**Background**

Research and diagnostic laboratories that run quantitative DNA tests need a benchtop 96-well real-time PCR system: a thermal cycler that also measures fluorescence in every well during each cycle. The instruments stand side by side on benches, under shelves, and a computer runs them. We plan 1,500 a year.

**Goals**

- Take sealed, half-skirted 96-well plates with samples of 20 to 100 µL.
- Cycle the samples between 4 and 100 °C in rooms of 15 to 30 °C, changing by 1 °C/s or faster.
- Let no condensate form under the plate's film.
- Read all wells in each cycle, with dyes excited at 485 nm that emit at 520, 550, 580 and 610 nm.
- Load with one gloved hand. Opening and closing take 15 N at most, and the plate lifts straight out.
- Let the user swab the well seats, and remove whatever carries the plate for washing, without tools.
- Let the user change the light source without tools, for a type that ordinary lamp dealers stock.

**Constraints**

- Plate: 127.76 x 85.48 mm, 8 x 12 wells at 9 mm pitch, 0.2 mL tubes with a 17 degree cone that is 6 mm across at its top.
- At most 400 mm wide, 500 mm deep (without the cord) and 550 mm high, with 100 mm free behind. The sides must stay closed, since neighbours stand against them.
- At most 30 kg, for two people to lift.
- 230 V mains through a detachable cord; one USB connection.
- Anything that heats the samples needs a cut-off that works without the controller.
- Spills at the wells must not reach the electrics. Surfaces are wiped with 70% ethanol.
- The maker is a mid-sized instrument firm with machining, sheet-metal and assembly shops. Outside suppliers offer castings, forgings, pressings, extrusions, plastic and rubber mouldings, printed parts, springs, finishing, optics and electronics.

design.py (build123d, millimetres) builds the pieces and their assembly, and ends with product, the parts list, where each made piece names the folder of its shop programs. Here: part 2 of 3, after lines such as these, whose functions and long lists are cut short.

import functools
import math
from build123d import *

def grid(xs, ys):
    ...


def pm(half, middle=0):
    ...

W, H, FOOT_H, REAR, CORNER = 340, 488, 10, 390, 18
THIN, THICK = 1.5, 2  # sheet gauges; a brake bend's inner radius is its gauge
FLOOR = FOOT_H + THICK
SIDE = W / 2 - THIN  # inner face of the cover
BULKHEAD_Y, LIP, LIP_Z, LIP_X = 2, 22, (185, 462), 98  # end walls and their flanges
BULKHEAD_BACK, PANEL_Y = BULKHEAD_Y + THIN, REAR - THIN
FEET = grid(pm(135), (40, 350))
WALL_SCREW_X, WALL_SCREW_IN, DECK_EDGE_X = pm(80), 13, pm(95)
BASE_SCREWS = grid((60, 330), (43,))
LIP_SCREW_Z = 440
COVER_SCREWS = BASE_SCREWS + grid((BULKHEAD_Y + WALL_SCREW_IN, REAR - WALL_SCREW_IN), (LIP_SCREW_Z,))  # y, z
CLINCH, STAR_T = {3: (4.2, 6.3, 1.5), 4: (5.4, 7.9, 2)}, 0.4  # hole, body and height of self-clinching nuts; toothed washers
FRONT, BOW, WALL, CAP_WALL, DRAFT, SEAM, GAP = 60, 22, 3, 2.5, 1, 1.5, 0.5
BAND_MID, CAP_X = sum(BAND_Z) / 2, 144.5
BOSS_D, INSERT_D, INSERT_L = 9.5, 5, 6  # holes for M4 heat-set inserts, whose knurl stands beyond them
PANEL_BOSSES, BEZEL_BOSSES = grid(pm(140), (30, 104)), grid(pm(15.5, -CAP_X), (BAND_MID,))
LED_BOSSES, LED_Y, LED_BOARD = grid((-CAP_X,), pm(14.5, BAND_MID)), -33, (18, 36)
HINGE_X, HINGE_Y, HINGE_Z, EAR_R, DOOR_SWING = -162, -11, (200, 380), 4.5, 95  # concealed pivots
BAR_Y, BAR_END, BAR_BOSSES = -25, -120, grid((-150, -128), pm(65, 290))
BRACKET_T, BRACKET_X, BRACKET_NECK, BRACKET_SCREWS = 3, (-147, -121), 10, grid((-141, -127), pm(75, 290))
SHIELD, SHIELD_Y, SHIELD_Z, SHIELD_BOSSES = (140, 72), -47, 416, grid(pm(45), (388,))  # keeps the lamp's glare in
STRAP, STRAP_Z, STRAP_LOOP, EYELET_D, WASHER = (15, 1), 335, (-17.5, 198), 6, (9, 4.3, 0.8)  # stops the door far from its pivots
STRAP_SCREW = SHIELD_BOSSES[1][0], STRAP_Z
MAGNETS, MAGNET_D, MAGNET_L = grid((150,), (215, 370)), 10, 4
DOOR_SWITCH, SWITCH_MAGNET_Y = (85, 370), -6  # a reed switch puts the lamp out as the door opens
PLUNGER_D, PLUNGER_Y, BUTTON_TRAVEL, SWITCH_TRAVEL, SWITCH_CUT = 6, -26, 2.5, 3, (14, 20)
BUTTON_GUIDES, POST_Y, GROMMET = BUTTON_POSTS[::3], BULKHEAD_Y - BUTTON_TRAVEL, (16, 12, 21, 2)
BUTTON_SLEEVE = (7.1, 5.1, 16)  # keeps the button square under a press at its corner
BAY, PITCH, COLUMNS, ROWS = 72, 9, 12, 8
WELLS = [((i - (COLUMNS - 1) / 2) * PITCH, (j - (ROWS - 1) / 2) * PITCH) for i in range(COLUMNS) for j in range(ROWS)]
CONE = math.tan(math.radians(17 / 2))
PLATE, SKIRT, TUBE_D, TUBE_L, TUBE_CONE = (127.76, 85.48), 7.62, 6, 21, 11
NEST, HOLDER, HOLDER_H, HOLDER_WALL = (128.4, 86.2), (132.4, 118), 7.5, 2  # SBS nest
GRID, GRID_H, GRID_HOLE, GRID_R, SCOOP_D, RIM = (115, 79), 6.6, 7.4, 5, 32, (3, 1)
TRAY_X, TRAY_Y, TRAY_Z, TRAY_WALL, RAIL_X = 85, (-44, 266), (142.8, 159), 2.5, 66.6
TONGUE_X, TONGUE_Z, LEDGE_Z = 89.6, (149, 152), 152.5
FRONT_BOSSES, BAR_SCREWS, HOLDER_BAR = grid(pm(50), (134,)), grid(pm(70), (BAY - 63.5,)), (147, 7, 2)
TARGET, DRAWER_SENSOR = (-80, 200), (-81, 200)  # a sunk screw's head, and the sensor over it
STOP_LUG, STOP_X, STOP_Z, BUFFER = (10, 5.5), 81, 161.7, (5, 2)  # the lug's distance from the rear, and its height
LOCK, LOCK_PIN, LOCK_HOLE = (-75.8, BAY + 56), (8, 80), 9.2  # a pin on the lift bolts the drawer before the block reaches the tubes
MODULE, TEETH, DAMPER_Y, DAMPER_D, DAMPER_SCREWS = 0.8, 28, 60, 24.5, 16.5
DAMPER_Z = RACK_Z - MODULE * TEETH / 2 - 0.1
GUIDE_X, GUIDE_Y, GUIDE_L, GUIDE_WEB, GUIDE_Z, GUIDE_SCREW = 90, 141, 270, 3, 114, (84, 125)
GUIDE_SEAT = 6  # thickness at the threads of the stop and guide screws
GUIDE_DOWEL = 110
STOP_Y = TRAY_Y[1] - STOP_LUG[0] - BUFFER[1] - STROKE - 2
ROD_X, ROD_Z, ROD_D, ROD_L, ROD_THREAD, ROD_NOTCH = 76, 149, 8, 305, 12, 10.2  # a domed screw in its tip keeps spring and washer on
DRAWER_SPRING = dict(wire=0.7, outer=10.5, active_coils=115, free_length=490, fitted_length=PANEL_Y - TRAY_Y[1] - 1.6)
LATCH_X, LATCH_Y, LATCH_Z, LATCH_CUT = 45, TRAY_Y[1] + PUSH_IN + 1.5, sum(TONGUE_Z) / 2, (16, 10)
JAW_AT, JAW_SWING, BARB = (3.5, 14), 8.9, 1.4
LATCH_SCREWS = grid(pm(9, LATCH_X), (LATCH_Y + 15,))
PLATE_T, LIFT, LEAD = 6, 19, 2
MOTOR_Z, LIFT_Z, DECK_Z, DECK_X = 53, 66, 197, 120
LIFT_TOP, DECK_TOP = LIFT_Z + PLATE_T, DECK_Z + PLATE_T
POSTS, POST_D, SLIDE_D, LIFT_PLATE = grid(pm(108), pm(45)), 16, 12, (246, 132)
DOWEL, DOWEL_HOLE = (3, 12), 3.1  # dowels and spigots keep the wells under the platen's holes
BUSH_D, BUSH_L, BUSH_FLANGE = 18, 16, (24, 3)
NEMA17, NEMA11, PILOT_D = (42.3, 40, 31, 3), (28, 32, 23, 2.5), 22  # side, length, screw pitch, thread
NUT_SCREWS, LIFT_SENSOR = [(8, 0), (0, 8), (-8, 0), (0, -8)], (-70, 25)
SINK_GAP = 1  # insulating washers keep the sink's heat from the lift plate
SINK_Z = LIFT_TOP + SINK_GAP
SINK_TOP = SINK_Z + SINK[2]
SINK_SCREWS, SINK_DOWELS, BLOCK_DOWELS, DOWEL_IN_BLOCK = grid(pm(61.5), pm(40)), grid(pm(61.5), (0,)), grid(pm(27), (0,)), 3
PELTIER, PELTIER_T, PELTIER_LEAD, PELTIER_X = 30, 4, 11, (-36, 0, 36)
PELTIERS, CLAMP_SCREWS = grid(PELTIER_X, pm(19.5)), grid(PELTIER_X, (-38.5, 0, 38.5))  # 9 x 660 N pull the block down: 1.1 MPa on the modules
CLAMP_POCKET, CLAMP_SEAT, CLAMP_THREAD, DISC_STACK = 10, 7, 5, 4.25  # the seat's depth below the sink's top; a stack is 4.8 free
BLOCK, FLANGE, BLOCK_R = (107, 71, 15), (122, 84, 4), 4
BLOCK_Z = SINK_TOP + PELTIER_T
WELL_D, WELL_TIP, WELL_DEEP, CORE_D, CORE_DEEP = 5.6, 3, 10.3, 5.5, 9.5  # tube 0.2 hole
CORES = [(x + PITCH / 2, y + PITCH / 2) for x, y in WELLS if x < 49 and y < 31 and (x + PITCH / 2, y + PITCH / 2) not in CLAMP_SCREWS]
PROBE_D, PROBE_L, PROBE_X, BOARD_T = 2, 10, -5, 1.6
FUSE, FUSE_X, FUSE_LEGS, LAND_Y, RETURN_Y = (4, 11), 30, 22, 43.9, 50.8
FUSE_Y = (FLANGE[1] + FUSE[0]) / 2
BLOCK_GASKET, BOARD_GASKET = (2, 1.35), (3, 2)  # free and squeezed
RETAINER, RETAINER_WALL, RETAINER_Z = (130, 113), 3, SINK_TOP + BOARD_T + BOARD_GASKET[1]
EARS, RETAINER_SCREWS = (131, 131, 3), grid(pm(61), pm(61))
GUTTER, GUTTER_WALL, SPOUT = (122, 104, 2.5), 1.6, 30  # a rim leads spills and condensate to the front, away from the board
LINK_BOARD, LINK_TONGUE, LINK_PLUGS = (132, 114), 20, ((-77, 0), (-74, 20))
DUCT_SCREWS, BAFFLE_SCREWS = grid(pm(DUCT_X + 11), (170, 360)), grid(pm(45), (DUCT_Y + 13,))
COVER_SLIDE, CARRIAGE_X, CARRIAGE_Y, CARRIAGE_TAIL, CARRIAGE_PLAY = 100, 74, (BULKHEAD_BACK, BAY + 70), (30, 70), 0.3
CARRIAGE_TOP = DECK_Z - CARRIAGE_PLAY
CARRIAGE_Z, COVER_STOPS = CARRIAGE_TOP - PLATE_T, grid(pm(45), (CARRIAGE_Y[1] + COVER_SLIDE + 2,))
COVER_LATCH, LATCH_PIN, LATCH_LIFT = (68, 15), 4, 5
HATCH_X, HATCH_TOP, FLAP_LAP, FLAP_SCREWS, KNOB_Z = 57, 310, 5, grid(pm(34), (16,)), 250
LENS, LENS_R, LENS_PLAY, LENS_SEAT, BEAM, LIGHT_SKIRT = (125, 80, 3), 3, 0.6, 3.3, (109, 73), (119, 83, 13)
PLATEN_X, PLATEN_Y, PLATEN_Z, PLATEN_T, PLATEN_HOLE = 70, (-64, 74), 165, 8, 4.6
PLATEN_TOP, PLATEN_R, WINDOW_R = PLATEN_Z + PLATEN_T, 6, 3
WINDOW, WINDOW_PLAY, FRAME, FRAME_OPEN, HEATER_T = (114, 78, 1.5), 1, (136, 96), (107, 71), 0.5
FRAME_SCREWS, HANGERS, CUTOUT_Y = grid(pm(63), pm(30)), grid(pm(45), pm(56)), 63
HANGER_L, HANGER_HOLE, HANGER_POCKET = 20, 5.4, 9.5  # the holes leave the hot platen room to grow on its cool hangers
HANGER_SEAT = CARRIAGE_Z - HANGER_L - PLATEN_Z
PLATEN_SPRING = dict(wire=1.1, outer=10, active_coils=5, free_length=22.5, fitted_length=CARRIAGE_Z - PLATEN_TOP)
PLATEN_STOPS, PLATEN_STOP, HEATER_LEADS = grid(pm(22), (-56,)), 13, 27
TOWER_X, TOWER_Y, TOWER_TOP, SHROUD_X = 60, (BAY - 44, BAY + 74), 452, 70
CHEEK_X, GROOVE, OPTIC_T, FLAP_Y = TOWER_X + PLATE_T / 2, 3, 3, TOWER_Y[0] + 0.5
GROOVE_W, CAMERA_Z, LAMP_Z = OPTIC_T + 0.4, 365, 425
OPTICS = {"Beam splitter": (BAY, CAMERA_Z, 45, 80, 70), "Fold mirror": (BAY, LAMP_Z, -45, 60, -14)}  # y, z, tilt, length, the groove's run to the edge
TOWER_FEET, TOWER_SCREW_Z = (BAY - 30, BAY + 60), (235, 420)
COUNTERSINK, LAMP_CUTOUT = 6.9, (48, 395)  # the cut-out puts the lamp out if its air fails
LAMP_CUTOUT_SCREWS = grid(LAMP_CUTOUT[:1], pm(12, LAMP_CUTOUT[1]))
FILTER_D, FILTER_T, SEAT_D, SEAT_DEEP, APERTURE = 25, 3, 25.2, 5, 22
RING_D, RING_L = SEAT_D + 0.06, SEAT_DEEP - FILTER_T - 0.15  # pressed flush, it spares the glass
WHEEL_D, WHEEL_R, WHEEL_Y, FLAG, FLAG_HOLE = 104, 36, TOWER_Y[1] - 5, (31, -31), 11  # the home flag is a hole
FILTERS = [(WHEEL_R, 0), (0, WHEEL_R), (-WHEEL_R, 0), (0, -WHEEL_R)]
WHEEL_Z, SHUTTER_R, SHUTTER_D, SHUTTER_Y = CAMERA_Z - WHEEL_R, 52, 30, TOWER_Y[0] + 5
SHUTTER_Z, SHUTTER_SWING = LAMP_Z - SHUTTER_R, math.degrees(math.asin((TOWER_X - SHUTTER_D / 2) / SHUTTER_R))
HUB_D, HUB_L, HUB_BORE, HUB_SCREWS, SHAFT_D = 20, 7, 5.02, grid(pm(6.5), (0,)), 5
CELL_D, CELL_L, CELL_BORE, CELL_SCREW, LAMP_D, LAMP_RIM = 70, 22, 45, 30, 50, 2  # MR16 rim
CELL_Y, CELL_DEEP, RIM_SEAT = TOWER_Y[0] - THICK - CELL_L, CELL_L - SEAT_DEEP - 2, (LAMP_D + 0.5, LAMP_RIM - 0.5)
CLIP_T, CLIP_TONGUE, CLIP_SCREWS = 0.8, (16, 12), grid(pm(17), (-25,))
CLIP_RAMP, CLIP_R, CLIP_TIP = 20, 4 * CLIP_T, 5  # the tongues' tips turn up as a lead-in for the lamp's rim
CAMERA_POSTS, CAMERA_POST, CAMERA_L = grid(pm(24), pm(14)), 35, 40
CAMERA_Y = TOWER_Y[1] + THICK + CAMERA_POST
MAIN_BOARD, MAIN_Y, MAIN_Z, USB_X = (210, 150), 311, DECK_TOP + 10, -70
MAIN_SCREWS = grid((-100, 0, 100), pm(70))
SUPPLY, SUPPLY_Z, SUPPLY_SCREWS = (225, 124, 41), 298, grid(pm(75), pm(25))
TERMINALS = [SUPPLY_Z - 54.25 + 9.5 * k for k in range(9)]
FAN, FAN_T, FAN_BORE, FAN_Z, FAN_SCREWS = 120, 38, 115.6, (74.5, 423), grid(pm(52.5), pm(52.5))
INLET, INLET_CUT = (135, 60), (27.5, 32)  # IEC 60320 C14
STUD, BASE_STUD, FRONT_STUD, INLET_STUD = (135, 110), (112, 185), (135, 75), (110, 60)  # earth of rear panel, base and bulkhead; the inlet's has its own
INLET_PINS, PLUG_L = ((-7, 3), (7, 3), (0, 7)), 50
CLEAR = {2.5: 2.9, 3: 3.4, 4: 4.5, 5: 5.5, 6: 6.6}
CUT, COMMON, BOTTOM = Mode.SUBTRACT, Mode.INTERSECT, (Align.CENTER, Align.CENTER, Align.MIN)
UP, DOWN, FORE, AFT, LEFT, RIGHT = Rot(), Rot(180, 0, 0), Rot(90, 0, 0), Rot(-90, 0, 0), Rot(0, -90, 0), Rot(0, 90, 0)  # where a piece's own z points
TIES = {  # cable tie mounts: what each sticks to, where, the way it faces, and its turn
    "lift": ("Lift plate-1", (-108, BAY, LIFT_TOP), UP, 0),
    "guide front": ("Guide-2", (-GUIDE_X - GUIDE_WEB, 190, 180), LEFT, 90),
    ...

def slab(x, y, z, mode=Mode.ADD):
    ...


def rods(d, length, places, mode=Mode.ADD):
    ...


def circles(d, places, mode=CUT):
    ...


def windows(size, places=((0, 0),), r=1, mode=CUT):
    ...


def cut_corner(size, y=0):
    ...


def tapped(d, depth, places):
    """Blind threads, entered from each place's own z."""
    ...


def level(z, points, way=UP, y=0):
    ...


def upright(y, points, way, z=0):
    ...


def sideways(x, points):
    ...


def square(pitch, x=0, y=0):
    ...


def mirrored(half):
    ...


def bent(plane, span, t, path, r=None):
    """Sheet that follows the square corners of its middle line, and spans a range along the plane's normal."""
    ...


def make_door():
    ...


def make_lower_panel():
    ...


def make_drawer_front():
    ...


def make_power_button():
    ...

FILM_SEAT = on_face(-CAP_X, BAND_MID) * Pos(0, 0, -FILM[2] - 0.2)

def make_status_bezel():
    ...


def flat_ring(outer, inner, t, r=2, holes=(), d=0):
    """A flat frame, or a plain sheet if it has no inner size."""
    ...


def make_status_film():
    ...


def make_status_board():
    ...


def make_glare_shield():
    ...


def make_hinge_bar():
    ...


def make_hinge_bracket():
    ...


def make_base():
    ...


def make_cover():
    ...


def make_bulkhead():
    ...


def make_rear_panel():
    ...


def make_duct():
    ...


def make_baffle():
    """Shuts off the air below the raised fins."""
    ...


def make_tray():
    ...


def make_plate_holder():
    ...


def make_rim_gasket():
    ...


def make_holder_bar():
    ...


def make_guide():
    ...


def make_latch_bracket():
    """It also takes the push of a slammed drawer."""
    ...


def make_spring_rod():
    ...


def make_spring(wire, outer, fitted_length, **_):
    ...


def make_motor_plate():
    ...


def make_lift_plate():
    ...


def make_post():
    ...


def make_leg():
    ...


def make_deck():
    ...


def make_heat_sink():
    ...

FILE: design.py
def make_block():
    cone = (WELL_D - WELL_TIP) / 2 / CONE
    with BuildPart() as well:
        with BuildSketch(Plane.XZ):
            Polygon((0, 0), (0, -WELL_DEEP - 0.3 * WELL_TIP), (WELL_TIP / 2, -WELL_DEEP), (WELL_TIP / 2, -cone), (WELL_D / 2, 0), align=None)
        revolve(axis=Axis.Z)
    with BuildPart() as block:
        for size in (FLANGE, BLOCK):
            with BuildSketch():
                RectangleRounded(*size[:2], BLOCK_R)
            extrude(amount=size[2])
        with Locations(*level(BLOCK[2], WELLS)):
            add(well.part, mode=CUT)
        rods(CORE_D, CORE_DEEP, level(BLOCK[2], CORES, DOWN), CUT)  # they lessen the heat capacity
        rods(PROBE_D + 0.1, PROBE_L, [Pos(PROBE_X, FLANGE[1] / 2, FLANGE[2] / 2) * FORE], CUT)
        tapped(3, CLAMP_THREAD, level(0, CLAMP_SCREWS, DOWN))
        rods(DOWEL_HOLE, DOWEL_IN_BLOCK + 0.5, BLOCK_DOWELS, CUT)
    return block.part


def make_link_board():
    with BuildPart() as board:
        with BuildSketch():
            windows((LINK_BOARD[0] + LINK_TONGUE, LINK_BOARD[1]), [(-LINK_TONGUE / 2, 0)], 2, Mode.ADD)
            windows((FLANGE[0] + 1.2, FLANGE[1] - 1.8))
            windows((20, 20), [(LOCK[0] - 5, LOCK[1] - BAY + 5)], 2)  # clears the lock pin
        extrude(amount=BOARD_T)
    return board.part


BLOCK_OPENING = BLOCK[0] + 1, BLOCK[1] + 1
LIP_UNDER = BLOCK_Z + FLANGE[2] + BLOCK_GASKET[1] - RETAINER_Z


def make_block_gasket():
    return flat_ring(FLANGE, BLOCK_OPENING, BLOCK_GASKET[0], 3)


def make_board_gasket():
    return flat_ring(RETAINER, [size - 2 * RETAINER_WALL for size in RETAINER], BOARD_GASKET[0], 4)


def retainer_room():
    with BuildPart() as room:
        with BuildSketch():
            RectangleRounded(RETAINER[0] - 2 * RETAINER_WALL, RETAINER[1] - 2 * RETAINER_WALL, 1)
        extrude(amount=LIP_UNDER, taper=DRAFT)
    return room.part


def make_retainer():
    """It seals the modules in; its four feet set the squeeze of both gaskets."""
    top = LIP_UNDER + 2.5
    with BuildPart() as retainer:
        with BuildSketch():
            RectangleRounded(*RETAINER, 4)
        extrude(amount=top, taper=DRAFT)
        with BuildSketch():
            RectangleRounded(*EARS[:2], 3)
        extrude(amount=EARS[2], taper=DRAFT)
        with Locations(*level(0, RETAINER_SCREWS, DOWN)):
            Cone(3.4, 3.3, RETAINER_Z - SINK_TOP, align=BOTTOM)
        add(retainer_room(), mode=CUT)
        with BuildSketch(Plane.XY.offset(top)):
            RectangleRounded(*GUTTER[:2], 4)
            windows([size - 2 * GUTTER_WALL for size in GUTTER], r=4 - GUTTER_WALL)
            windows((SPOUT, 10), [(0, -GUTTER[1] / 2)])
        extrude(amount=GUTTER[2])
        with BuildSketch():
            RectangleRounded(*BLOCK_OPENING, BLOCK_R)
            circles(CLEAR[3], RETAINER_SCREWS, Mode.ADD)
        extrude(amount=BLOCK[2], both=True, mode=CUT)
    return retainer.part


# Heated cover


def make_platen():
    with BuildPart() as platen:
        with BuildSketch():
            windows((2 * PLATEN_X, PLATEN_Y[1] - PLATEN_Y[0]), [(0, sum(PLATEN_Y) / 2)], PLATEN_R, Mode.ADD)
            circles(PLATEN_HOLE, WELLS)
            circles(HANGER_HOLE, HANGERS)
            circles(3, FRAME_SCREWS + grid(pm(12), (CUTOUT_Y,)))
        extrude(amount=PLATEN_T)
        with BuildSketch(Plane.XY.offset(PLATEN_T)):
            RectangleRounded(WINDOW[0] + WINDOW_PLAY, WINDOW[1] + WINDOW_PLAY, WINDOW_R + WINDOW_PLAY / 2)
        extrude(amount=-WINDOW[2], mode=CUT)
        rods(HANGER_POCKET, HANGER_SEAT, HANGERS, CUT)
    return platen.part


def make_carriage():
    """It carries the lens and the sprung platen; its tail holds the heater's leads."""
    front, rear = (y - BAY for y in CARRIAGE_Y)
    with BuildPart() as carriage:
        with BuildSketch():
            windows((2 * CARRIAGE_X - CARRIAGE_PLAY, rear - front), [(0, (front + rear) / 2)], 3, Mode.ADD)
            windows((CARRIAGE_TAIL[0], 2 * CARRIAGE_TAIL[1]), [(0, rear)], 3, Mode.ADD)
            windows(BEAM, r=3)
            circles(4, HANGERS)
            circles(3, PLATEN_STOPS)
            with Locations((0, -BAY)):
                circles(3, FLAP_SCREWS)
                circles(LATCH_PIN + 0.2, [COVER_LATCH])
        extrude(amount=PLATE_T)
        with BuildSketch(Plane.XY.offset(PLATE_T)):
            RectangleRounded(LENS[0] + LENS_PLAY, LENS[1] + LENS_PLAY, LENS_R + LENS_PLAY / 2)
        extrude(amount=-LENS_SEAT, mode=CUT)
    return carriage.part


def make_cover_flap():
    """It stands on the carriage, and shuts the shroud's hatch from behind."""
    y, z = FLAP_Y + THICK / 2, CARRIAGE_TOP + THICK / 2
    with BuildPart() as flap:
        bent(Plane.YZ, pm(HATCH_X - 0.5), THICK, [(y - 20, z), (y, z), (y, HATCH_TOP + FLAP_LAP)])
        rods(CLEAR[3], THICK, level(CARRIAGE_TOP, FLAP_SCREWS), CUT)
        rods(CLEAR[4], THICK, [Pos(0, FLAP_Y, KNOB_Z) * AFT], CUT)
    return flap.part


def make_light_skirt():
    return flat_ring(LIGHT_SKIRT, BEAM, LIGHT_SKIRT[2], 6)


def make_window():
    return flat_ring(WINDOW, None, WINDOW[2], WINDOW_R)


def make_window_frame():
    return flat_ring(FRAME, FRAME_OPEN, 1, 3, FRAME_SCREWS, CLEAR[3])


# Optics


def make_cheek(side):
    """The tower's cheek on that side, whose grooves run out, so that splitter and mirror slide into the screwed frame."""
    with BuildPart() as cheek:
        with BuildSketch(Plane.YZ):
            windows((TOWER_Y[1] - TOWER_Y[0], TOWER_TOP - DECK_TOP), [(sum(TOWER_Y) / 2, (TOWER_TOP + DECK_TOP) / 2)], 3, Mode.ADD)
        extrude(amount=PLATE_T / 2, both=True)
        with BuildSketch(Plane.YZ):
            for y, z, tilt, length, run in OPTICS.values():
                with Locations(Pos(y, z) * Rot(0, 0, tilt) * Pos(run / 2, 0)):
                    SlotCenterToCenter(length + abs(run), GROOVE_W)
        extrude(amount=-side * GROOVE, mode=CUT)
        edge = grid((0,), TOWER_SCREW_Z)
        tapped(3, 8, upright(TOWER_Y[0], edge, FORE) + upright(TOWER_Y[1], edge, AFT))
        tapped(3, 8, level(DECK_TOP, grid((0,), TOWER_FEET), DOWN))
    return cheek.part


def stepper_holes(z):
    circles(PILOT_D + 0.3, [(0, z)], Mode.ADD)
    circles(CLEAR[2.5], square(NEMA11[2], 0, z), Mode.ADD)


def make_shroud():
    y, z = TOWER_Y[0] - THICK / 2, TOWER_TOP + THICK / 2
    with BuildPart() as shroud:
        bent(Plane.YZ, pm(SHROUD_X), THICK, [(y, DECK_TOP), (y, z), (TOWER_Y[1] + THICK, z)])
        with BuildSketch(Plane.XZ.offset(-TOWER_Y[0])):
            circles(APERTURE, [(0, LAMP_Z)], Mode.ADD)
            circles(CLEAR[3], grid(pm(CHEEK_X), TOWER_SCREW_Z) + grid(pm(CELL_SCREW), (LAMP_Z,)), Mode.ADD)
            circles(CLINCH[3][0], LAMP_CUTOUT_SCREWS, Mode.ADD)
            windows((2 * (HATCH_X - FLAP_LAP), 2 * (HATCH_TOP - DECK_TOP)), [(0, DECK_TOP)], 6, Mode.ADD)
            stepper_holes(SHUTTER_Z)
        extrude(amount=THICK, mode=CUT)
    return shroud.part


def make_camera_plate():
    with BuildPart() as plate:
        with BuildSketch(Plane.XZ):
            windows((2 * SHROUD_X, TOWER_TOP - DECK_TOP), [(0, (TOWER_TOP + DECK_TOP) / 2)], 2, Mode.ADD)
        extrude(amount=-THICK)
        with BuildSketch(Plane.XZ):
            circles(30.5, [(0, CAMERA_Z)], Mode.ADD)
            circles(8.4, [(FLAG[0], WHEEL_Z + FLAG[1])], Mode.ADD)
            circles(CLEAR[3], grid(pm(CHEEK_X), TOWER_SCREW_Z) + [(x, CAMERA_Z + z) for x, z in CAMERA_POSTS], Mode.ADD)
            stepper_holes(WHEEL_Z)
        extrude(amount=-THICK, mode=CUT)
    return plate.part


def make_filter_wheel():
    with BuildPart() as wheel:
        with BuildSketch():
            Circle(WHEEL_D / 2)
            circles(APERTURE, FILTERS)
            circles(SHAFT_D + 0.1, [(0, 0)])
            circles(CLEAR[3], HUB_SCREWS)
            circles(FLAG_HOLE, [FLAG])
        extrude(amount=PLATE_T)
        rods(SEAT_D, SEAT_DEEP, level(PLATE_T, FILTERS, DOWN), CUT)
    return wheel.part


def make_filter_ring():
    return make_ring(RING_D, APERTURE, RING_L)


def make_hub():
    with BuildPart() as hub:
        with BuildSketch():
            Circle(HUB_D / 2)
            circles(HUB_BORE, [(0, 0)])
            circles(3, HUB_SCREWS)
        extrude(amount=HUB_L)
        rods(3, HUB_D, [Pos(0, 0, HUB_L / 2) * AFT], CUT)
    return hub.part


def make_shutter():
    with BuildPart() as blade:
        with BuildSketch():
            with Locations((0, SHUTTER_R / 2)):
                Rectangle(10, SHUTTER_R)
            circles(HUB_D + 2, [(0, 0)], Mode.ADD)
            circles(SHUTTER_D, [(0, SHUTTER_R)], Mode.ADD)
            circles(SHAFT_D + 0.3, [(0, 0)])
            circles(CLEAR[3], HUB_SCREWS)
        extrude(amount=THIN)
    return blade.part


def make_lamp_cell():
    with BuildPart() as cell:
        with BuildSketch():
            Circle(CELL_D / 2)
            circles(APERTURE, [(0, 0)])
        extrude(amount=CELL_L)
        rods(SEAT_D, SEAT_DEEP, [UP], CUT)
        with Locations((0, 0, CELL_L)):
            CounterBoreHole(CELL_BORE / 2, RIM_SEAT[0] / 2, RIM_SEAT[1], CELL_DEEP)
        slab(pm(RIM_SEAT[0] / 2), (0, CELL_D), (CELL_L - RIM_SEAT[1], CELL_L), CUT)  # the lamp slides in from above
        tapped(3, 8, level(0, grid(pm(CELL_SCREW), (0,)), DOWN) + level(CELL_L, CLIP_SCREWS))
    return cell.part


def make_lamp_clip():
    """A spring fork that stays on the cell; the lamp's rim slides down behind its two tongues and lifts them by 0.5."""
    with BuildPart() as clip:
        with BuildSketch():
            Rectangle(CELL_D, CELL_D / 2, align=(Align.CENTER, Align.MAX))
            circles(LAMP_D + 2, [(0, 0)])
            windows(CLIP_TONGUE, grid(pm(LAMP_D / 2 - 1.5 + CLIP_TONGUE[0] / 2), (0,)), 2, Mode.ADD)
            Circle(CELL_D / 2, mode=COMMON)
            circles(CLEAR[3], CLIP_SCREWS)
        extrude(amount=CLIP_T)
        split(bisect_by=Plane.XZ)
        revolve(clip.faces().group_by(Axis.Y)[-1], Axis((0, 0, CLIP_T + CLIP_R), (1, 0, 0)), CLIP_RAMP)
        extrude(clip.faces().group_by(Axis.Y)[-1], CLIP_TIP)
        fillet(clip.edges().group_by(SortBy.LENGTH)[0].group_by(Axis.Y)[-1], 2)
    return clip.part


def make_main_board():
    return flat_ring(MAIN_BOARD, None, BOARD_T, 2, MAIN_SCREWS, 3.2)


# Bought parts


def make_ring(outer, bore, length):
    with BuildPart() as ring:
        Cylinder(outer / 2, length, align=BOTTOM)
        if bore:
            Cylinder(bore / 2, length, align=BOTTOM, mode=CUT)
    return ring.part


def make_turned(*steps, bore=0):
    """A round part from (diameter, from, to) steps."""
    with BuildPart() as part:
        for d, low, high in steps:
            rods(d, high - low, [(0, 0, low)])
        if bore:
            Cylinder(bore / 2, H, mode=CUT)
    return part.part


def make_hexagon(flats, length, bore, stud=0):
    with BuildPart() as hexagon:
        with BuildSketch():
            RegularPolygon(flats / 2, 6, major_radius=False)
        extrude(amount=length)
        if stud:
            rods(bore, stud, [DOWN])
        rods(bore, 7 if stud else length, [Pos(0, 0, length) * DOWN], CUT)
    return hexagon.part


HEADS = {"ISO4762": {2.5: (4.5, 2.5), 3: (5.5, 3), 4: (7, 4), 6: (10, 6)}, "ISO7380": {5: (9.5, 2.75)}, "ISO10642": {3: (6.72, 1.86)}, "ISO7045": {2.5: (5, 2.1), 3: (5.6, 2.4), 4: (8, 3.1)},
         "TAPPING": {2.2: (4.2, 1.8), 2.9: (5.5, 2.4), 4.8: (9.1, 4)}}


@functools.cache
def make_screw(name):
    standard, size = name.split()
    d, length = map(float, size.strip("M").split("x"))
    head, high = HEADS[standard][d]
    with BuildPart() as screw:
        if standard == "ISO10642":
            Cone(head / 2, d / 2, high, rotation=(180, 0, 0), align=BOTTOM)
        else:
            Cylinder(head / 2, high, align=BOTTOM)
            fillet(screw.edges().sort_by(Axis.Z)[-1], high * (0.1 if standard == "ISO4762" else 0.5))
        rods(d, length, [DOWN])
        with BuildSketch(screw.faces().sort_by(Axis.Z)[-1]):
            if standard in ("ISO4762", "ISO7380", "ISO10642"):
                RegularPolygon(0.4 * d, 6, major_radius=False)
            else:
                Rectangle(d, d / 5)
                Rectangle(d / 5, d)
        extrude(amount=-high / 2, mode=CUT)
    return screw.part


def make_clinch_nut(d):
    hole, body, high = CLINCH[d]
    return make_turned((hole, -0.9, 0), (body, 0, high), bore=d)


def make_grommet(hole, bore, flange, high):
    with BuildPart() as grommet:
        rods(flange, high, [UP, Pos(0, 0, -THIN) * DOWN])
        fillet(grommet.edges().filter_by(GeomType.CIRCLE), 0.4 * high)
        rods(hole, THIN, [DOWN])
        Cylinder(bore / 2, flange, mode=CUT)
    return grommet.part


def make_check_strap():
    """It hangs in a loop from the glare shield's screw to the bulkhead's."""
    (x, z), door, wall = SHIELD_BOSSES[1], SHIELD_Y + THIN + STRAP[1] / 2, BULKHEAD_Y - STRAP[1] / 2
    with BuildPart() as strap:
        with BuildSketch(Plane.YZ.offset(x)):
            with BuildLine():
                FilletPolyline((door, z + 10), (door, z - 16), STRAP_LOOP, (wall, STRAP_LOOP[1]), (wall, STRAP_Z + 10), radius=9)
                offset(amount=STRAP[1] / 2)
            make_face()
        extrude(amount=STRAP[0] / 2, both=True)
        rods(EYELET_D, 2 * STRAP[1], [Pos(x, door - STRAP[1], z) * AFT, Pos(x, wall - STRAP[1], STRAP_Z) * AFT], CUT)
    return strap.part


def make_block_fuse():
    """It lies along the block's flange; its long cranked legs take a heat clamp, and give as the block grows."""
    with BuildPart() as fuse:
        Cylinder(FUSE[0] / 2, FUSE[1], rotation=(0, 90, 0))
        slab(pm(FUSE_LEGS), pm(0.5), pm(0.5))
        for x in pm(FUSE_LEGS):
            slab(pm(0.5, x), (-0.5, RETURN_Y - FUSE_Y), pm(0.5))
            slab(pm(0.5, x), pm(0.5, RETURN_Y - FUSE_Y), (BOARD_T - PELTIER_T - FLANGE[2] / 2, 0.5))
    return fuse.part


def make_plate():
    """A sealed half-skirted PCR plate; z = 0 is the foot of its skirt."""
    deck = GRID_H + RIM[1] - HOLDER_WALL
    with BuildPart() as tube:
        with BuildSketch(Plane.XZ):
            tip = SKIRT - TUBE_L
            Polygon((0, tip), (TUBE_D / 2 - TUBE_CONE * CONE, tip), (TUBE_D / 2, tip + TUBE_CONE), (TUBE_D / 2, deck), (0, deck), align=None)
        revolve(axis=Axis.Z)
    with BuildPart() as plate:
        for wall, height, mode in ((0, SKIRT, Mode.ADD), (1.5, deck, CUT)):
            outline = [size - 2 * wall for size in PLATE]
            with BuildSketch():
                RectangleRounded(*outline, 3 - wall)
                cut_corner(outline)
            extrude(amount=height, mode=mode)
        with Locations(*WELLS):
            add(tube.part)
    return plate.part


def make_stepper(side, length, pitch, thread):
    with BuildPart() as motor:
        slab(pm(side / 2), pm(side / 2), (-length, 0))
        chamfer(motor.edges().filter_by(Axis.Z), side / 11)
        rods(PILOT_D, 2, [UP])
        rods(thread, 1.5 * thread, level(0, square(pitch), DOWN), CUT)
        rods(8.2 if side > 40 else SHAFT_D + 0.1, 10, [(0, 0, -8)], CUT)
    return motor.part


def make_lift_nut():
    with BuildPart() as nut:
        add(make_turned((10.2, -5, 10), (22, -3.5, 0), bore=8))
        rods(3.5, 3.5, level(0, NUT_SCREWS, DOWN), CUT)
    return nut.part


def make_peltier():
    with BuildPart() as module:
        Box(PELTIER, PELTIER, PELTIER_T, align=BOTTOM)
        rods(1, 11.5, upright(PELTIER / 2 - 0.5, grid(pm(PELTIER_LEAD), (BOARD_T + 0.5,)), AFT))
    return module.part


def make_probe():
    """z = 0 is the mouth of its hole; the leads drop to the link board."""
    drop = PELTIER_T + FLANGE[2] / 2 - BOARD_T
    with BuildPart() as probe:
        add(make_turned((PROBE_D, -PROBE_L, 1)))
        for x in pm(0.6):
            slab(pm(0.15, x), pm(0.15), (1, 3))
            slab(pm(0.15, x), (0, drop), (2.7, 3))
    return probe.part


def make_heater():
    with BuildPart() as heater:
        add(flat_ring(FRAME, FRAME_OPEN, HEATER_T, 3, FRAME_SCREWS, 4))
        slab(pm(6, HEATER_LEADS), (FRAME[1] / 2, FRAME[1] / 2 + 8), (0, HEATER_T))
        slab(pm(6, HEATER_LEADS), (FRAME[1] / 2 + 1, FRAME[1] / 2 + 8), (0, 4))  # the leads' patch
    return heater.part


def make_cutout():
    with BuildPart() as cutout:
        with BuildSketch():
            SlotOverall(32, 8)
            Circle(8.5)
            circles(CLEAR[3], grid(pm(12), (0,)))
        extrude(amount=0.8)
        rods(15, 11, [UP])
        for x in pm(4.5):
            slab(pm(2.4, x), (0, 15), (10.2, 11))
    return cutout.part


def make_lamp():
    with BuildPart() as lamp:
        with BuildSketch(Plane.XZ):
            with BuildLine():
                Polyline((8, 26), (6, 38), (0, 38), (0, 0), (LAMP_D / 2, 0), (LAMP_D / 2, LAMP_RIM), (LAMP_D / 2 - 2, LAMP_RIM))
                RadiusArc((LAMP_D / 2 - 2, LAMP_RIM), (8, 26), -35)
            make_face()
        revolve(axis=Axis.Z)
        rods(1.5, 7, level(38, grid(pm(2.65), (0,))))  # GU5.3
    return lamp.part


def make_lamp_socket():
    with BuildPart() as socket:
        Cylinder(8.5, 9, align=BOTTOM)
        rods(1.5, 7.5, grid(pm(2.65), (0,)), CUT)
    return socket.part


def make_camera():
    with BuildPart() as camera:
        slab(pm(30), pm(20), (-CAMERA_L, 0))
        fillet(camera.edges().filter_by(Axis.Z), 3)
        rods(25.4, 6, [DOWN], CUT)  # C-mount
        rods(3, 8, level(0, CAMERA_POSTS, DOWN), CUT)
        slab(pm(4.3), pm(3.9), (-CAMERA_L, 9 - CAMERA_L), CUT)  # USB type B
    return camera.part


def make_latch():
    with BuildPart() as latch:
        slab(pm(LATCH_CUT[0] / 2), (0, 22), pm(LATCH_CUT[1] / 2))
        slab(pm(LATCH_CUT[0] / 2 + 2), (-1.5, 0), pm(LATCH_CUT[1] / 2 + 2))
        with BuildSketch(Plane.YZ):
            Polygon((BRACKET_T + 0.05, -LATCH_CUT[1] / 2 - 0.7), (9, -LATCH_CUT[1] / 2), (9, LATCH_CUT[1] / 2), (BRACKET_T + 0.05, LATCH_CUT[1] / 2 + 0.7), align=None)
        extrude(amount=3, both=True)
        slab(pm(6.5), (-1.5, 18), pm(3), CUT)
        rods(1.5, 8, [(*JAW_AT, -4)])
    return latch.part


def make_latch_jaw():
    with BuildPart() as jaw:
        with BuildSketch():
            Polygon((2.5, JAW_AT[1]), (2.5, 3), (0.4, 3), (2.5, 1), (4.5, 1), (4.5, JAW_AT[1]), align=None)
            circles(4, [JAW_AT], Mode.ADD)
            circles(1.6, [JAW_AT])
        extrude(amount=2.9, both=True)
    return jaw.part


def make_cover_latch():
    with BuildPart() as body:
        add(make_hexagon(10, 10, LATCH_PIN + 0.1))
        add(make_turned((8, -PLATE_T, 0), bore=LATCH_PIN + 0.1))
    return body.part


def make_damper():
    with BuildPart() as damper:
        with BuildSketch():
            SlotOverall(2 * DAMPER_SCREWS + 6, 7, rotation=90)
            Circle(DAMPER_D / 2 + 1)
            circles(CLEAR[2.5], grid((0,), pm(DAMPER_SCREWS)))
        extrude(amount=1.5)
        rods(DAMPER_D, 6, [DOWN])
        rods(3.1, 6, [DOWN], CUT)
    return damper.part


def make_damper_pinion():
    pitch_r = MODULE * TEETH / 2
    base_r = pitch_r * math.cos(math.radians(20))
    involute = lambda r: math.tan(a := math.acos(min(base_r / r, 1))) - a
    flank = [(r, math.pi / 2 / TEETH - 0.008 + involute(pitch_r) - involute(r)) for r in (pitch_r + MODULE * k for k in (-1.25, -0.45, 0, 0.35, 0.7, 1))]
    tooth = [(r, -a) for r, a in flank] + flank[::-1]
    with BuildPart() as pinion:
        with BuildSketch(Plane.XY.offset(-7.5)):
            Polygon(*[(r * math.cos(a + k * math.tau / TEETH), r * math.sin(a + k * math.tau / TEETH)) for k in range(TEETH) for r, a in tooth], align=None)
        extrude(amount=-3.5)
        rods(3, 7.45, [(0, 0, -7.5)])
    return pinion.part


def make_snap_in(cut, behind, flange):
    """A body that snaps into a cut-out in thin sheet, from +z."""
    with BuildPart() as body:
        add(flat_ring([size + 3.5 for size in cut], None, flange))
        with BuildSketch():
            RectangleRounded(cut[0] - 0.2, cut[1] - 0.2, 1.5)
        extrude(amount=-behind)
        with BuildSketch(Plane.XZ):
            Polygon(*mirrored([(cut[0] / 2 - 0.2, -THIN - 7), (cut[0] / 2 + 0.7, -THIN - 0.05)]), align=None)
        extrude(amount=4, both=True)
    return body.part


def make_power_switch():
    with BuildPart() as switch:
        add(make_snap_in(SWITCH_CUT, 24, 2))
        rods(10, BULKHEAD_Y - PLUNGER_Y - 7 - SWITCH_TRAVEL, [UP])
        rods(PLUNGER_D + 0.1, H, [(0, 0, -SWITCH_TRAVEL)], CUT)
        for y in pm(5):
            slab(pm(2.4), pm(0.4, y), (-32, -24))
    return switch.part


def make_inlet():
    with BuildPart() as inlet:
        add(make_snap_in(INLET_CUT, 24, 3))
        with BuildSketch(Plane.XY.offset(3)):
            Polygon(*mirrored([(12.3, -3.3), (12.3, 8.3), (7.3, 13.3)]), align=None)
        extrude(amount=-16.5, mode=CUT)
        for x, y in INLET_PINS:
            slab(pm(1, x), pm(2, y), (-14, 1.5))
            slab(pm(0.4, x), pm(3.15, y), (-32, -24))
        slab(pm(12), pm(4, -10.2), (2, 3), CUT)  # fuse drawer
    return inlet.part


def make_cord_plug():
    """IEC 60320 C13; z = 0 is the inlet's mouth."""
    with BuildPart() as plug:
        with BuildSketch():
            Polygon(*mirrored([(12, -3), (12, 8.2), (7.2, 13)]), align=None)
        extrude(amount=-16.5)
        with BuildSketch():
            windows((28, 20), [(0, 5)], 4, Mode.ADD)
        extrude(amount=30, taper=5)
        rods(11, PLUG_L, [(0, 5, 0)])
        for x, y in INLET_PINS:
            slab(pm(1, x), pm(2, y), (-16.5, 0), CUT)
    return plug.part


def make_supply():
    length, width, high = SUPPLY
    with BuildPart() as supply:
        slab((-length / 2, length / 2 - 17), pm(width / 2), (0, high))
        slab(pm(length / 2), pm(width / 2), (0, 1.5))
        slab((0, length / 2 - 2), (-width / 2 + 2, TERMINALS[-1] - SUPPLY_Z + 5.5), (0, high - 13))
        for z in TERMINALS:
            slab((0, length / 2 - 2), pm(0.75, z - SUPPLY_Z + 4.75), (0, high - 5))
        rods(60, 1, [(-74, 0, high - 1)], CUT)  # its own fan
        rods(4, 4, SUPPLY_SCREWS, CUT)
    return supply.part


def make_fan_frame():
    with BuildPart() as frame:
        with Locations((0, 0, 0), (0, 0, FAN_T - 5)):
            add(flat_ring((FAN, FAN), None, 5, 6, FAN_SCREWS, 4.3))
        rods(FAN - 0.4, FAN_T, [UP])
        rods(FAN_BORE, FAN_T, [UP], CUT)
        rods(54, 4.5, [UP])
        slab(pm(FAN_BORE / 2 + 1), pm(2), (0, 4.5))
        slab(pm(2), pm(FAN_BORE / 2 + 1), (0, 4.5))
        rods(4, 20, [UP])
    return frame.part


def make_fan_rotor():
    with BuildPart() as rotor:
        rods(54, FAN_T - 6, [(0, 0, 5)])
        rods(4.1, 15.1, [(0, 0, 5)], CUT)
        with Locations((0, 0, FAN_T / 2 + 2)), PolarLocations(38, 5):
            Box(32, 38, 1.5, rotation=(45, 0, 0))
    return rotor.part


def make_foot():
    with BuildPart() as foot:
        Cone(8.5, 10, FOOT_H, align=BOTTOM)
        with Locations(DOWN):
            CounterBoreHole(2.15, 4.5, FOOT_H - 3)
    return foot.part


def make_tie_mount():
    with BuildPart() as mount:
        Box(19, 19, 1.5, align=BOTTOM)
        Box(8, 6, 4.5, align=BOTTOM)
        slab(pm(2), pm(3), (1.5, 3.2), CUT)
    return mount.part

SCREWS = {  # those in what turns or slides, and the set screws, go in with threadlocker
    "Foot screw": "ISO7045 M4x8", "Leg screw": "ISO4762 M6x12", "Deck screw": "ISO4762 M6x16", "Duct screw": "ISO7045 M3x6", "Cover screw": "ISO7045 M3x6",
    "Bulkhead screw": "ISO7045 M3x8", "Rear screw": "ISO7045 M3x8", "Lift motor screw": "ISO4762 M3x10", "Nut screw": "ISO4762 M3x8", "Sink screw": "ISO4762 M4x14",
    "Clamp screw": "ISO4762 M3x20", "Retainer screw": "ISO7045 M3x12", "Guide screw": "ISO4762 M4x12", "Damper screw": "ISO7045 M2.5x5", "Stop screw": "ISO4762 M4x20", "Latch screw": "ISO7045 M3x8",
    "Tower screw": "ISO10642 M3x12", "Shroud screw": "ISO7045 M3x8", "Camera plate screw": "ISO7045 M3x8", "Frame screw": "ISO7045 M3x8", "Cutout screw": "ISO7045 M3x6",
    "Cover stop": "ISO4762 M4x12", "Shutter motor screw": "ISO7045 M2.5x5", "Wheel motor screw": "ISO7045 M2.5x5", "Shutter screw": "ISO7045 M3x6", "Wheel screw": "ISO7045 M3x12",
    "Cell screw": "ISO7045 M3x8", "Clip screw": "ISO7045 M3x6", "Camera screw": "ISO7045 M3x8", "Board screw": "ISO7045 M3x6", "Supply screw": "ISO7045 M4x5",
    "Fan screw": "TAPPING 4.8x9.5", "Rod screw": "ISO7380 M5x10", "Facia screw": "ISO7045 M4x8", "Front screw": "ISO7045 M4x8", "Door screw": "ISO7045 M4x8", "Shield screw": "ISO7045 M4x6",
    "Hinge screw": "ISO4762 M3x5", "Status screw": "TAPPING 2.2x6.5", "Tray screw": "TAPPING 2.9x9.5", "Floor screw": "ISO7045 M3x6", "Strap screw": "ISO7045 M4x10",
    "Flap screw": "ISO7045 M3x8", "Knob screw": "ISO7045 M4x8", "Lamp cutout screw": "ISO7045 M3x6",
}
COUNT = {}


def screws(name, places):
    COUNT[name] = len(places)
    return [place * make_screw(SCREWS[name]) for place in places]


def many(piece, places):
    return [place * piece for place in places]


if __name__ == "__main__":
    bay = lambda z, points=((0, 0),), way=UP: level(z, points, way, BAY)
    insert, sensor_nut = make_turned((INSERT_D, -INSERT_L, 0), bore=4), make_hexagon(13, 4, 8)
    stepper, shaft, hub, set_screw = make_stepper(*NEMA11), make_turned((SHAFT_D, -7.95, 20)), make_hub(), make_turned((3, -6, 0))
    guide, optic_filter, filter_ring = make_guide(), make_ring(FILTER_D, 0, FILTER_T), make_filter_ring()
    optic = lambda y, z, tilt, length, _: Pos(0, y, z) * Rot(tilt, 0, 0) * Pos(0, 0, (OPTIC_T - GROOVE_W) / 2) * Box(2 * (TOWER_X + GROOVE) - 1, length, OPTIC_T)
    wheel, shutter = Pos(0, WHEEL_Y, WHEEL_Z) * FORE, Pos(0, SHUTTER_Y + THIN, SHUTTER_Z) * FORE
    wheel_hub, shutter_hub = wheel * Pos(0, 0, PLATE_T), shutter * Pos(0, 0, -HUB_L)
    wheel_motor, shutter_motor = Pos(0, TOWER_Y[1] + THICK, WHEEL_Z) * FORE, Pos(0, TOWER_Y[0] - THICK, SHUTTER_Z) * AFT
    cell, camera = Pos(0, CELL_Y + CELL_L, LAMP_Z) * FORE, Pos(0, CAMERA_Y, CAMERA_Z) * FORE
    lamp = cell * Pos(0, 0, CELL_L - RIM_SEAT[1])
    damper, latch = Pos(GUIDE_X + GUIDE_WEB, DAMPER_Y, DAMPER_Z) * RIGHT, Pos(LATCH_X, LATCH_Y, LATCH_Z)
    switch, fans = Pos(CAP_X, BULKHEAD_Y, BAND_MID) * FORE, upright(PANEL_Y, grid((0,), FAN_Z), FORE)
    inlet, flag = Pos(INLET[0], REAR, INLET[1]) * AFT * Rot(0, 0, 180), [(FLAG[0], WHEEL_Z + FLAG[1])]
    deck_edge, wall_y = grid(DECK_EDGE_X, (DECK_Z + PLATE_T / 2,)), (BULKHEAD_Y + WALL_SCREW_IN, REAR - WALL_SCREW_IN)
    nut3, dowel, cutout = make_clinch_nut(3), make_ring(DOWEL[0], 0, DOWEL[1]), make_cutout()
    lamp_cutout, cover_latch = Pos(LAMP_CUTOUT[0], TOWER_Y[0] - THICK, LAMP_CUTOUT[1]) * FORE * Rot(0, 0, -90), Pos(*COVER_LATCH, DECK_TOP)
    wall_nuts = lambda y: many(nut3, sideways(THIN - SIDE, [(y, LIP_SCREW_Z)]) + level(FLOOR + THIN, grid(WALL_SCREW_X, (y,))))
    pivots = [Pos(HINGE_X, HINGE_Y, z) * way for z, way in zip(HINGE_Z, (UP, DOWN))]
    strap_ends = upright(SHIELD_Y + THIN + STRAP[1], SHIELD_BOSSES[1:], AFT) + upright(BULKHEAD_Y - STRAP[1], [STRAP_SCREW], FORE)
    studs = upright(PANEL_Y, [STUD], FORE) + level(FLOOR, [BASE_STUD]) + upright(BULKHEAD_BACK, [FRONT_STUD], AFT) + upright(PANEL_Y, [INLET_STUD], FORE)
    ties = {name: Pos(*at) * way * Rot(0, 0, turn) for name, (_, at, way, turn) in TIES.items()}
    mounts = {name: f"Tie mount-{k + 1}" for k, name in enumerate(TIES)}

    assembly = Compound(children=[
        make_base(),  # Base-1
        make_cover(),  # Cover-1
        make_bulkhead(),  # Bulkhead-1
        make_rear_panel(),  # Rear panel-1
        make_duct(),  # Duct-1
        make_baffle(),  # Baffle-1
        *many(make_foot(), level(0, FEET)),  # Foot
        *screws("Foot screw", level(FOOT_H - 3, FEET, DOWN)),  # Foot screw
        *screws("Duct screw", level(FOOT_H, DUCT_SCREWS + BAFFLE_SCREWS, DOWN)),  # Duct screw
        *many(make_ring(6, 3.2, STAR_T), sideways(W / 2, COVER_SCREWS)),  # Cover washer
        *screws("Cover screw", sideways(W / 2 + STAR_T, COVER_SCREWS)),  # Cover screw
        *screws("Floor screw", level(FOOT_H, grid(WALL_SCREW_X, wall_y), DOWN)),  # Floor screw
        *screws("Bulkhead screw", upright(BULKHEAD_Y, deck_edge, FORE)),  # Bulkhead screw
        *screws("Rear screw", upright(REAR, deck_edge, AFT)),  # Rear screw
        *many(make_clinch_nut(4), level(FLOOR, FEET)),  # Foot nut
        *many(nut3, sideways(THICK - SIDE, BASE_SCREWS)),  # Base nut
        *wall_nuts(wall_y[0]),  # Bulkhead nut
        *wall_nuts(wall_y[1]),  # Rear nut
        *many(nut3, level(FLOOR + THIN, DUCT_SCREWS)),  # Duct nut
        *many(nut3, level(FLOOR + THIN, BAFFLE_SCREWS)),  # Baffle nut

        make_door(),  # Door-1
        make_lower_panel(),  # Lower panel-1
        make_drawer_front(),  # Drawer front-1
        make_power_button(),  # Power button-1
        make_status_bezel(),  # Status bezel-1
        FILM_SEAT * make_status_film(),  # Status film-1
        Pos(-CAP_X, LED_Y + BOARD_T, BAND_MID) * FORE * make_status_board(),  # Status board-1
        *screws("Status screw", upright(LED_Y + BOARD_T, LED_BOSSES, AFT)),  # Status screw
        *many(insert, upright(BULKHEAD_Y, PANEL_BOSSES, AFT)),  # Panel insert
        *many(insert, upright(BULKHEAD_Y, BEZEL_BOSSES, AFT)),  # Bezel insert
        *many(insert, upright(TRAY_Y[0], FRONT_BOSSES, AFT)),  # Front insert
        *many(insert, upright(BAR_Y, BAR_BOSSES, AFT) + upright(SHIELD_Y, SHIELD_BOSSES, AFT)),  # Door insert
        *many(insert, upright(POST_Y, BUTTON_GUIDES, AFT)),  # Button insert
        *many(make_turned((4, -5, 0), (5, 0, 20), (9, 20, 24)), upright(POST_Y, BUTTON_GUIDES, AFT)),  # Button guide
        *many(make_ring(*BUTTON_SLEEVE), upright(BULKHEAD_Y, BUTTON_GUIDES, AFT)),  # Button sleeve
        Pos(-CAP_X, BULKHEAD_Y, BAND_MID) * FORE * make_grommet(*GROMMET),  # Grommet-1
        *screws("Facia screw", upright(BULKHEAD_BACK, PANEL_BOSSES + BEZEL_BOSSES, AFT)),  # Facia screw
        *screws("Front screw", upright(TRAY_Y[0] + TRAY_WALL - 0.05, FRONT_BOSSES, AFT)),  # Front screw
        *screws("Door screw", upright(BAR_Y + THICK, BAR_BOSSES, AFT)),  # Door screw
        Pos(0, SHIELD_Y + THIN, SHIELD_Z) * FORE * make_glare_shield(),  # Glare shield-1
        *screws("Shield screw", upright(SHIELD_Y + THIN, SHIELD_BOSSES[:1], AFT)),  # Shield screw
        make_check_strap(),  # Check strap-1
        *many(make_turned((EYELET_D, -STRAP[1], 0), (WASHER[0], 0, WASHER[2]), bore=WASHER[1]), strap_ends),  # Strap eyelet
        *screws("Strap screw", [p * Pos(0, 0, WASHER[2]) for p in strap_ends]),  # Strap screw
        *many(make_hexagon(7, 5, 4), upright(BULKHEAD_BACK, [STRAP_SCREW], AFT)),  # Strap nut
        make_hinge_bar(),  # Hinge bar-1
        make_hinge_bracket(),  # Hinge bracket-1
        *many(make_turned((3, -7, 0), (4, 0, 6), (7, 6, 9)), pivots),  # Pivot
        *many(make_ring(8, 4.3, 0.5), pivots),  # Pivot washer
        *many(make_hexagon(5.5, 4, 3), [p * Pos(0, 0, -BRACKET_T) * DOWN for p in pivots]),  # Pivot nut
        *screws("Hinge screw", upright(BULKHEAD_BACK, BRACKET_SCREWS, AFT)),  # Hinge screw
        *many(make_ring(MAGNET_D, 0, MAGNET_L), upright(BULKHEAD_Y, MAGNETS, FORE) + upright(SWITCH_MAGNET_Y, [DOOR_SWITCH], FORE)),  # Magnet
        *many(make_ring(8, 0, 30), upright(BULKHEAD_Y - 5, [DOOR_SWITCH], AFT)),  # Door sensor
        *many(sensor_nut, upright(BULKHEAD_Y, [DOOR_SWITCH], FORE) + upright(BULKHEAD_BACK, [DOOR_SWITCH], AFT)),  # Door sensor nut
        switch * make_power_switch(),  # Power switch-1
        switch * make_ring(PLUNGER_D, 0, BULKHEAD_Y - PLUNGER_Y),  # Switch plunger-1

        make_tray(),  # Tray-1
        Pos(0, BAY, LEDGE_Z) * make_plate_holder(),  # Plate holder-1
        Pos(0, BAY, LEDGE_Z + GRID_H) * make_rim_gasket(),  # Rim gasket-1
        Pos(0, BAY, LEDGE_Z + HOLDER_WALL) * make_plate(),  # PCR plate-1
        Pos(0, BAR_SCREWS[0][1], TRAY_Z[1]) * make_holder_bar(),  # Holder bar-1
        *screws("Tray screw", level(TRAY_Z[1] + HOLDER_BAR[2], BAR_SCREWS) + level(TRAY_Z[1] - 2.4, [TARGET])),  # Tray screw
        Pos(STOP_X, TRAY_Y[1] - STOP_LUG[0], STOP_Z) * FORE * make_ring(BUFFER[0], 0, BUFFER[1]),  # Buffer-1
        *many(guide, [Pos(0, GUIDE_Y) * Rot(0, 0, turn) for turn in (0, 180)]),  # Guide
        *screws("Guide screw", level(DECK_TOP, grid(pm(GUIDE_SCREW[0]), pm(GUIDE_SCREW[1], GUIDE_Y)))),  # Guide screw
        *many(dowel, level(DECK_TOP, grid(pm(GUIDE_SCREW[0]), pm(GUIDE_DOWEL, GUIDE_Y)), DOWN)),  # Guide dowel
        *screws("Stop screw", [Pos(GUIDE_X + GUIDE_SEAT, STOP_Y, STOP_Z) * RIGHT]),  # Stop screw
        damper * make_damper(),  # Damper-1
        damper * make_damper_pinion(),  # Damper pinion-1
        *screws("Damper screw", [damper * Pos(0, y, 1.5) for y in pm(DAMPER_SCREWS)]),  # Damper screw
        make_latch_bracket(),  # Latch bracket-1
        latch * make_latch(),  # Latch-1
        latch * make_latch_jaw(),  # Latch jaw-1
        *screws("Latch screw", level(DECK_Z - BRACKET_T, LATCH_SCREWS, DOWN)),  # Latch screw
        Pos(ROD_X, PANEL_Y, ROD_Z) * FORE * make_spring_rod(),  # Spring rod-1
        Pos(ROD_X, PANEL_Y, ROD_Z) * FORE * make_spring(**DRAWER_SPRING),  # Drawer spring-1
        Pos(ROD_X, TRAY_Y[1], ROD_Z) * AFT * make_ring(16, 8.4, 1.6),  # Spring washer-1
        *screws("Rod screw", upright(REAR, [(ROD_X, ROD_Z)], AFT) + upright(PANEL_Y - ROD_L, [(ROD_X, ROD_Z)], FORE)),  # Rod screw
        Pos(*DRAWER_SENSOR, TRAY_Z[1] + 0.8) * make_ring(8, 0, 50),  # Drawer sensor-1
        *many(sensor_nut, level(DECK_TOP, [DRAWER_SENSOR])),  # Drawer sensor nut

        *many(make_leg(), bay(FLOOR, POSTS)),  # Leg
        Pos(0, BAY, MOTOR_Z) * make_motor_plate(),  # Motor plate-1
        *many(make_post(), bay(MOTOR_Z + PLATE_T, POSTS)),  # Post
        Pos(0, 0, DECK_Z) * make_deck(),  # Deck-1
        *screws("Leg screw", bay(FOOT_H, POSTS, DOWN)),  # Leg screw
        *many(make_turned((6, -25, 0)), bay(MOTOR_Z - 11, POSTS, DOWN)),  # Leg stud
        *many(make_ring(17, 6.4, 3), bay(DECK_TOP, POSTS)),  # Deck washer
        *screws("Deck screw", bay(DECK_TOP + 3, POSTS)),  # Deck screw
        Pos(0, BAY, MOTOR_Z) * make_stepper(*NEMA17),  # Lift motor-1
        Pos(0, BAY, MOTOR_Z) * make_turned((8, -7.95, 45)),  # Lead screw-1
        *screws("Lift motor screw", bay(MOTOR_Z + PLATE_T, square(NEMA17[2]))),  # Lift motor screw
        Pos(0, BAY, LIFT_Z) * make_lift_plate(),  # Lift plate-1
        Pos(0, BAY, LIFT_Z) * make_lift_nut(),  # Lift nut-1
        *screws("Nut screw", bay(LIFT_Z - 3.5, NUT_SCREWS, DOWN)),  # Nut screw
        *many(make_turned((BUSH_D, BUSH_FLANGE[1] - BUSH_L, 0), (BUSH_FLANGE[0], 0, BUSH_FLANGE[1]), bore=SLIDE_D), bay(LIFT_TOP, POSTS)),  # Bush
        Pos(*LOCK, TRAY_Z[0] - 1) * DOWN * make_ring(LOCK_PIN[0], 0, LOCK_PIN[1]),  # Lock pin-1
        *many(make_ring(8, 0, 30), bay(LIFT_Z - 0.5, [LIFT_SENSOR], DOWN)),  # Lift sensor
        *many(sensor_nut, bay(MOTOR_Z - 4, [LIFT_SENSOR]) + bay(MOTOR_Z + PLATE_T, [LIFT_SENSOR])),  # Lift sensor nut

        Pos(0, BAY, SINK_Z) * make_heat_sink(),  # Heat sink-1
        *screws("Sink screw", bay(LIFT_Z, SINK_SCREWS, DOWN)),  # Sink screw
        *many(make_ring(*WASHER[:2], SINK_GAP), bay(LIFT_TOP, SINK_SCREWS)),  # Sink washer
        *many(dowel, bay(LIFT_Z, SINK_DOWELS)),  # Sink dowel
        *many(dowel, bay(BLOCK_Z + DOWEL_IN_BLOCK, BLOCK_DOWELS, DOWN)),  # Block dowel
        *many(make_peltier(), [Pos(x, BAY + y, SINK_TOP) * Rot(0, 0, 180 * (y < 0)) for x, y in PELTIERS]),  # Peltier module
        Pos(0, BAY, SINK_TOP) * make_link_board(),  # Link board-1
        Pos(0, BAY, SINK_TOP + BOARD_T) * make_board_gasket(),  # Board gasket-1
        Pos(0, BAY, BLOCK_Z) * make_block(),  # Block-1
        Pos(PROBE_X, BAY + FLANGE[1] / 2, BLOCK_Z + FLANGE[2] / 2) * AFT * make_probe(),  # Block probe-1
        *many(make_block_fuse(), [Pos(FUSE_X, BAY + y, BLOCK_Z + FLANGE[2] / 2) * Rot(0, 0, 180 * (y < 0)) for y in pm(FUSE_Y)]),  # Block fuse
        Pos(0, BAY, BLOCK_Z + FLANGE[2]) * make_block_gasket(),  # Block gasket-1
        Pos(0, BAY, RETAINER_Z) * make_retainer(),  # Retainer-1
        *screws("Retainer screw", bay(RETAINER_Z + EARS[2], RETAINER_SCREWS)),  # Retainer screw
        *many(make_ring(WASHER[0], 3.2, WASHER[2]), bay(SINK_TOP - CLAMP_SEAT, CLAMP_SCREWS, DOWN)),  # Clamp washer
        *many(make_ring(8, 3.2, DISC_STACK), bay(SINK_TOP - CLAMP_SEAT - WASHER[2], CLAMP_SCREWS, DOWN)),  # Disc spring
        *screws("Clamp screw", bay(SINK_TOP - CLAMP_SEAT - WASHER[2] - DISC_STACK, CLAMP_SCREWS, DOWN)),  # Clamp screw

        Pos(0, BAY, PLATEN_Z) * make_platen(),  # Platen-1
        Pos(0, BAY, PLATEN_TOP - WINDOW[2]) * make_window(),  # Window-1
        Pos(0, BAY, PLATEN_TOP) * make_heater(),  # Heater-1
        Pos(0, BAY, PLATEN_TOP + HEATER_T) * make_window_frame(),  # Window frame-1
        *screws("Frame screw", bay(PLATEN_TOP + HEATER_T + 1, FRAME_SCREWS)),  # Frame screw
        Pos(0, BAY + CUTOUT_Y, PLATEN_TOP) * cutout,  # Cutout-1
        *screws("Cutout screw", bay(PLATEN_TOP + 0.8, grid(pm(12), (CUTOUT_Y,)))),  # Cutout screw
        *many(make_turned((4, -5, 0), (5, 0, HANGER_L), (9, HANGER_L, HANGER_L + 4)), bay(CARRIAGE_Z, HANGERS, DOWN)),  # Hanger
        *many(make_spring(**PLATEN_SPRING), bay(PLATEN_TOP, HANGERS)),  # Platen spring
        *many(make_hexagon(5.5, PLATEN_STOP, 3, 5), bay(CARRIAGE_Z, PLATEN_STOPS, DOWN)),  # Platen stop
        Pos(0, BAY, CARRIAGE_Z) * make_carriage(),  # Carriage-1
        Pos(0, BAY, CARRIAGE_Z) * DOWN * make_light_skirt(),  # Light skirt-1
        Pos(0, BAY, CARRIAGE_TOP - LENS_SEAT) * flat_ring(LENS, None, LENS[2], LENS_R),  # Fresnel lens-1
        make_cover_flap(),  # Cover flap-1
        *screws("Flap screw", level(CARRIAGE_TOP + THICK, FLAP_SCREWS)),  # Flap screw
        Pos(0, FLAP_Y, KNOB_Z) * FORE * make_turned((10, 0, 12), (20, 12, 18), bore=4),  # Cover knob-1
        *screws("Knob screw", [Pos(0, FLAP_Y + THICK, KNOB_Z) * AFT]),  # Knob screw
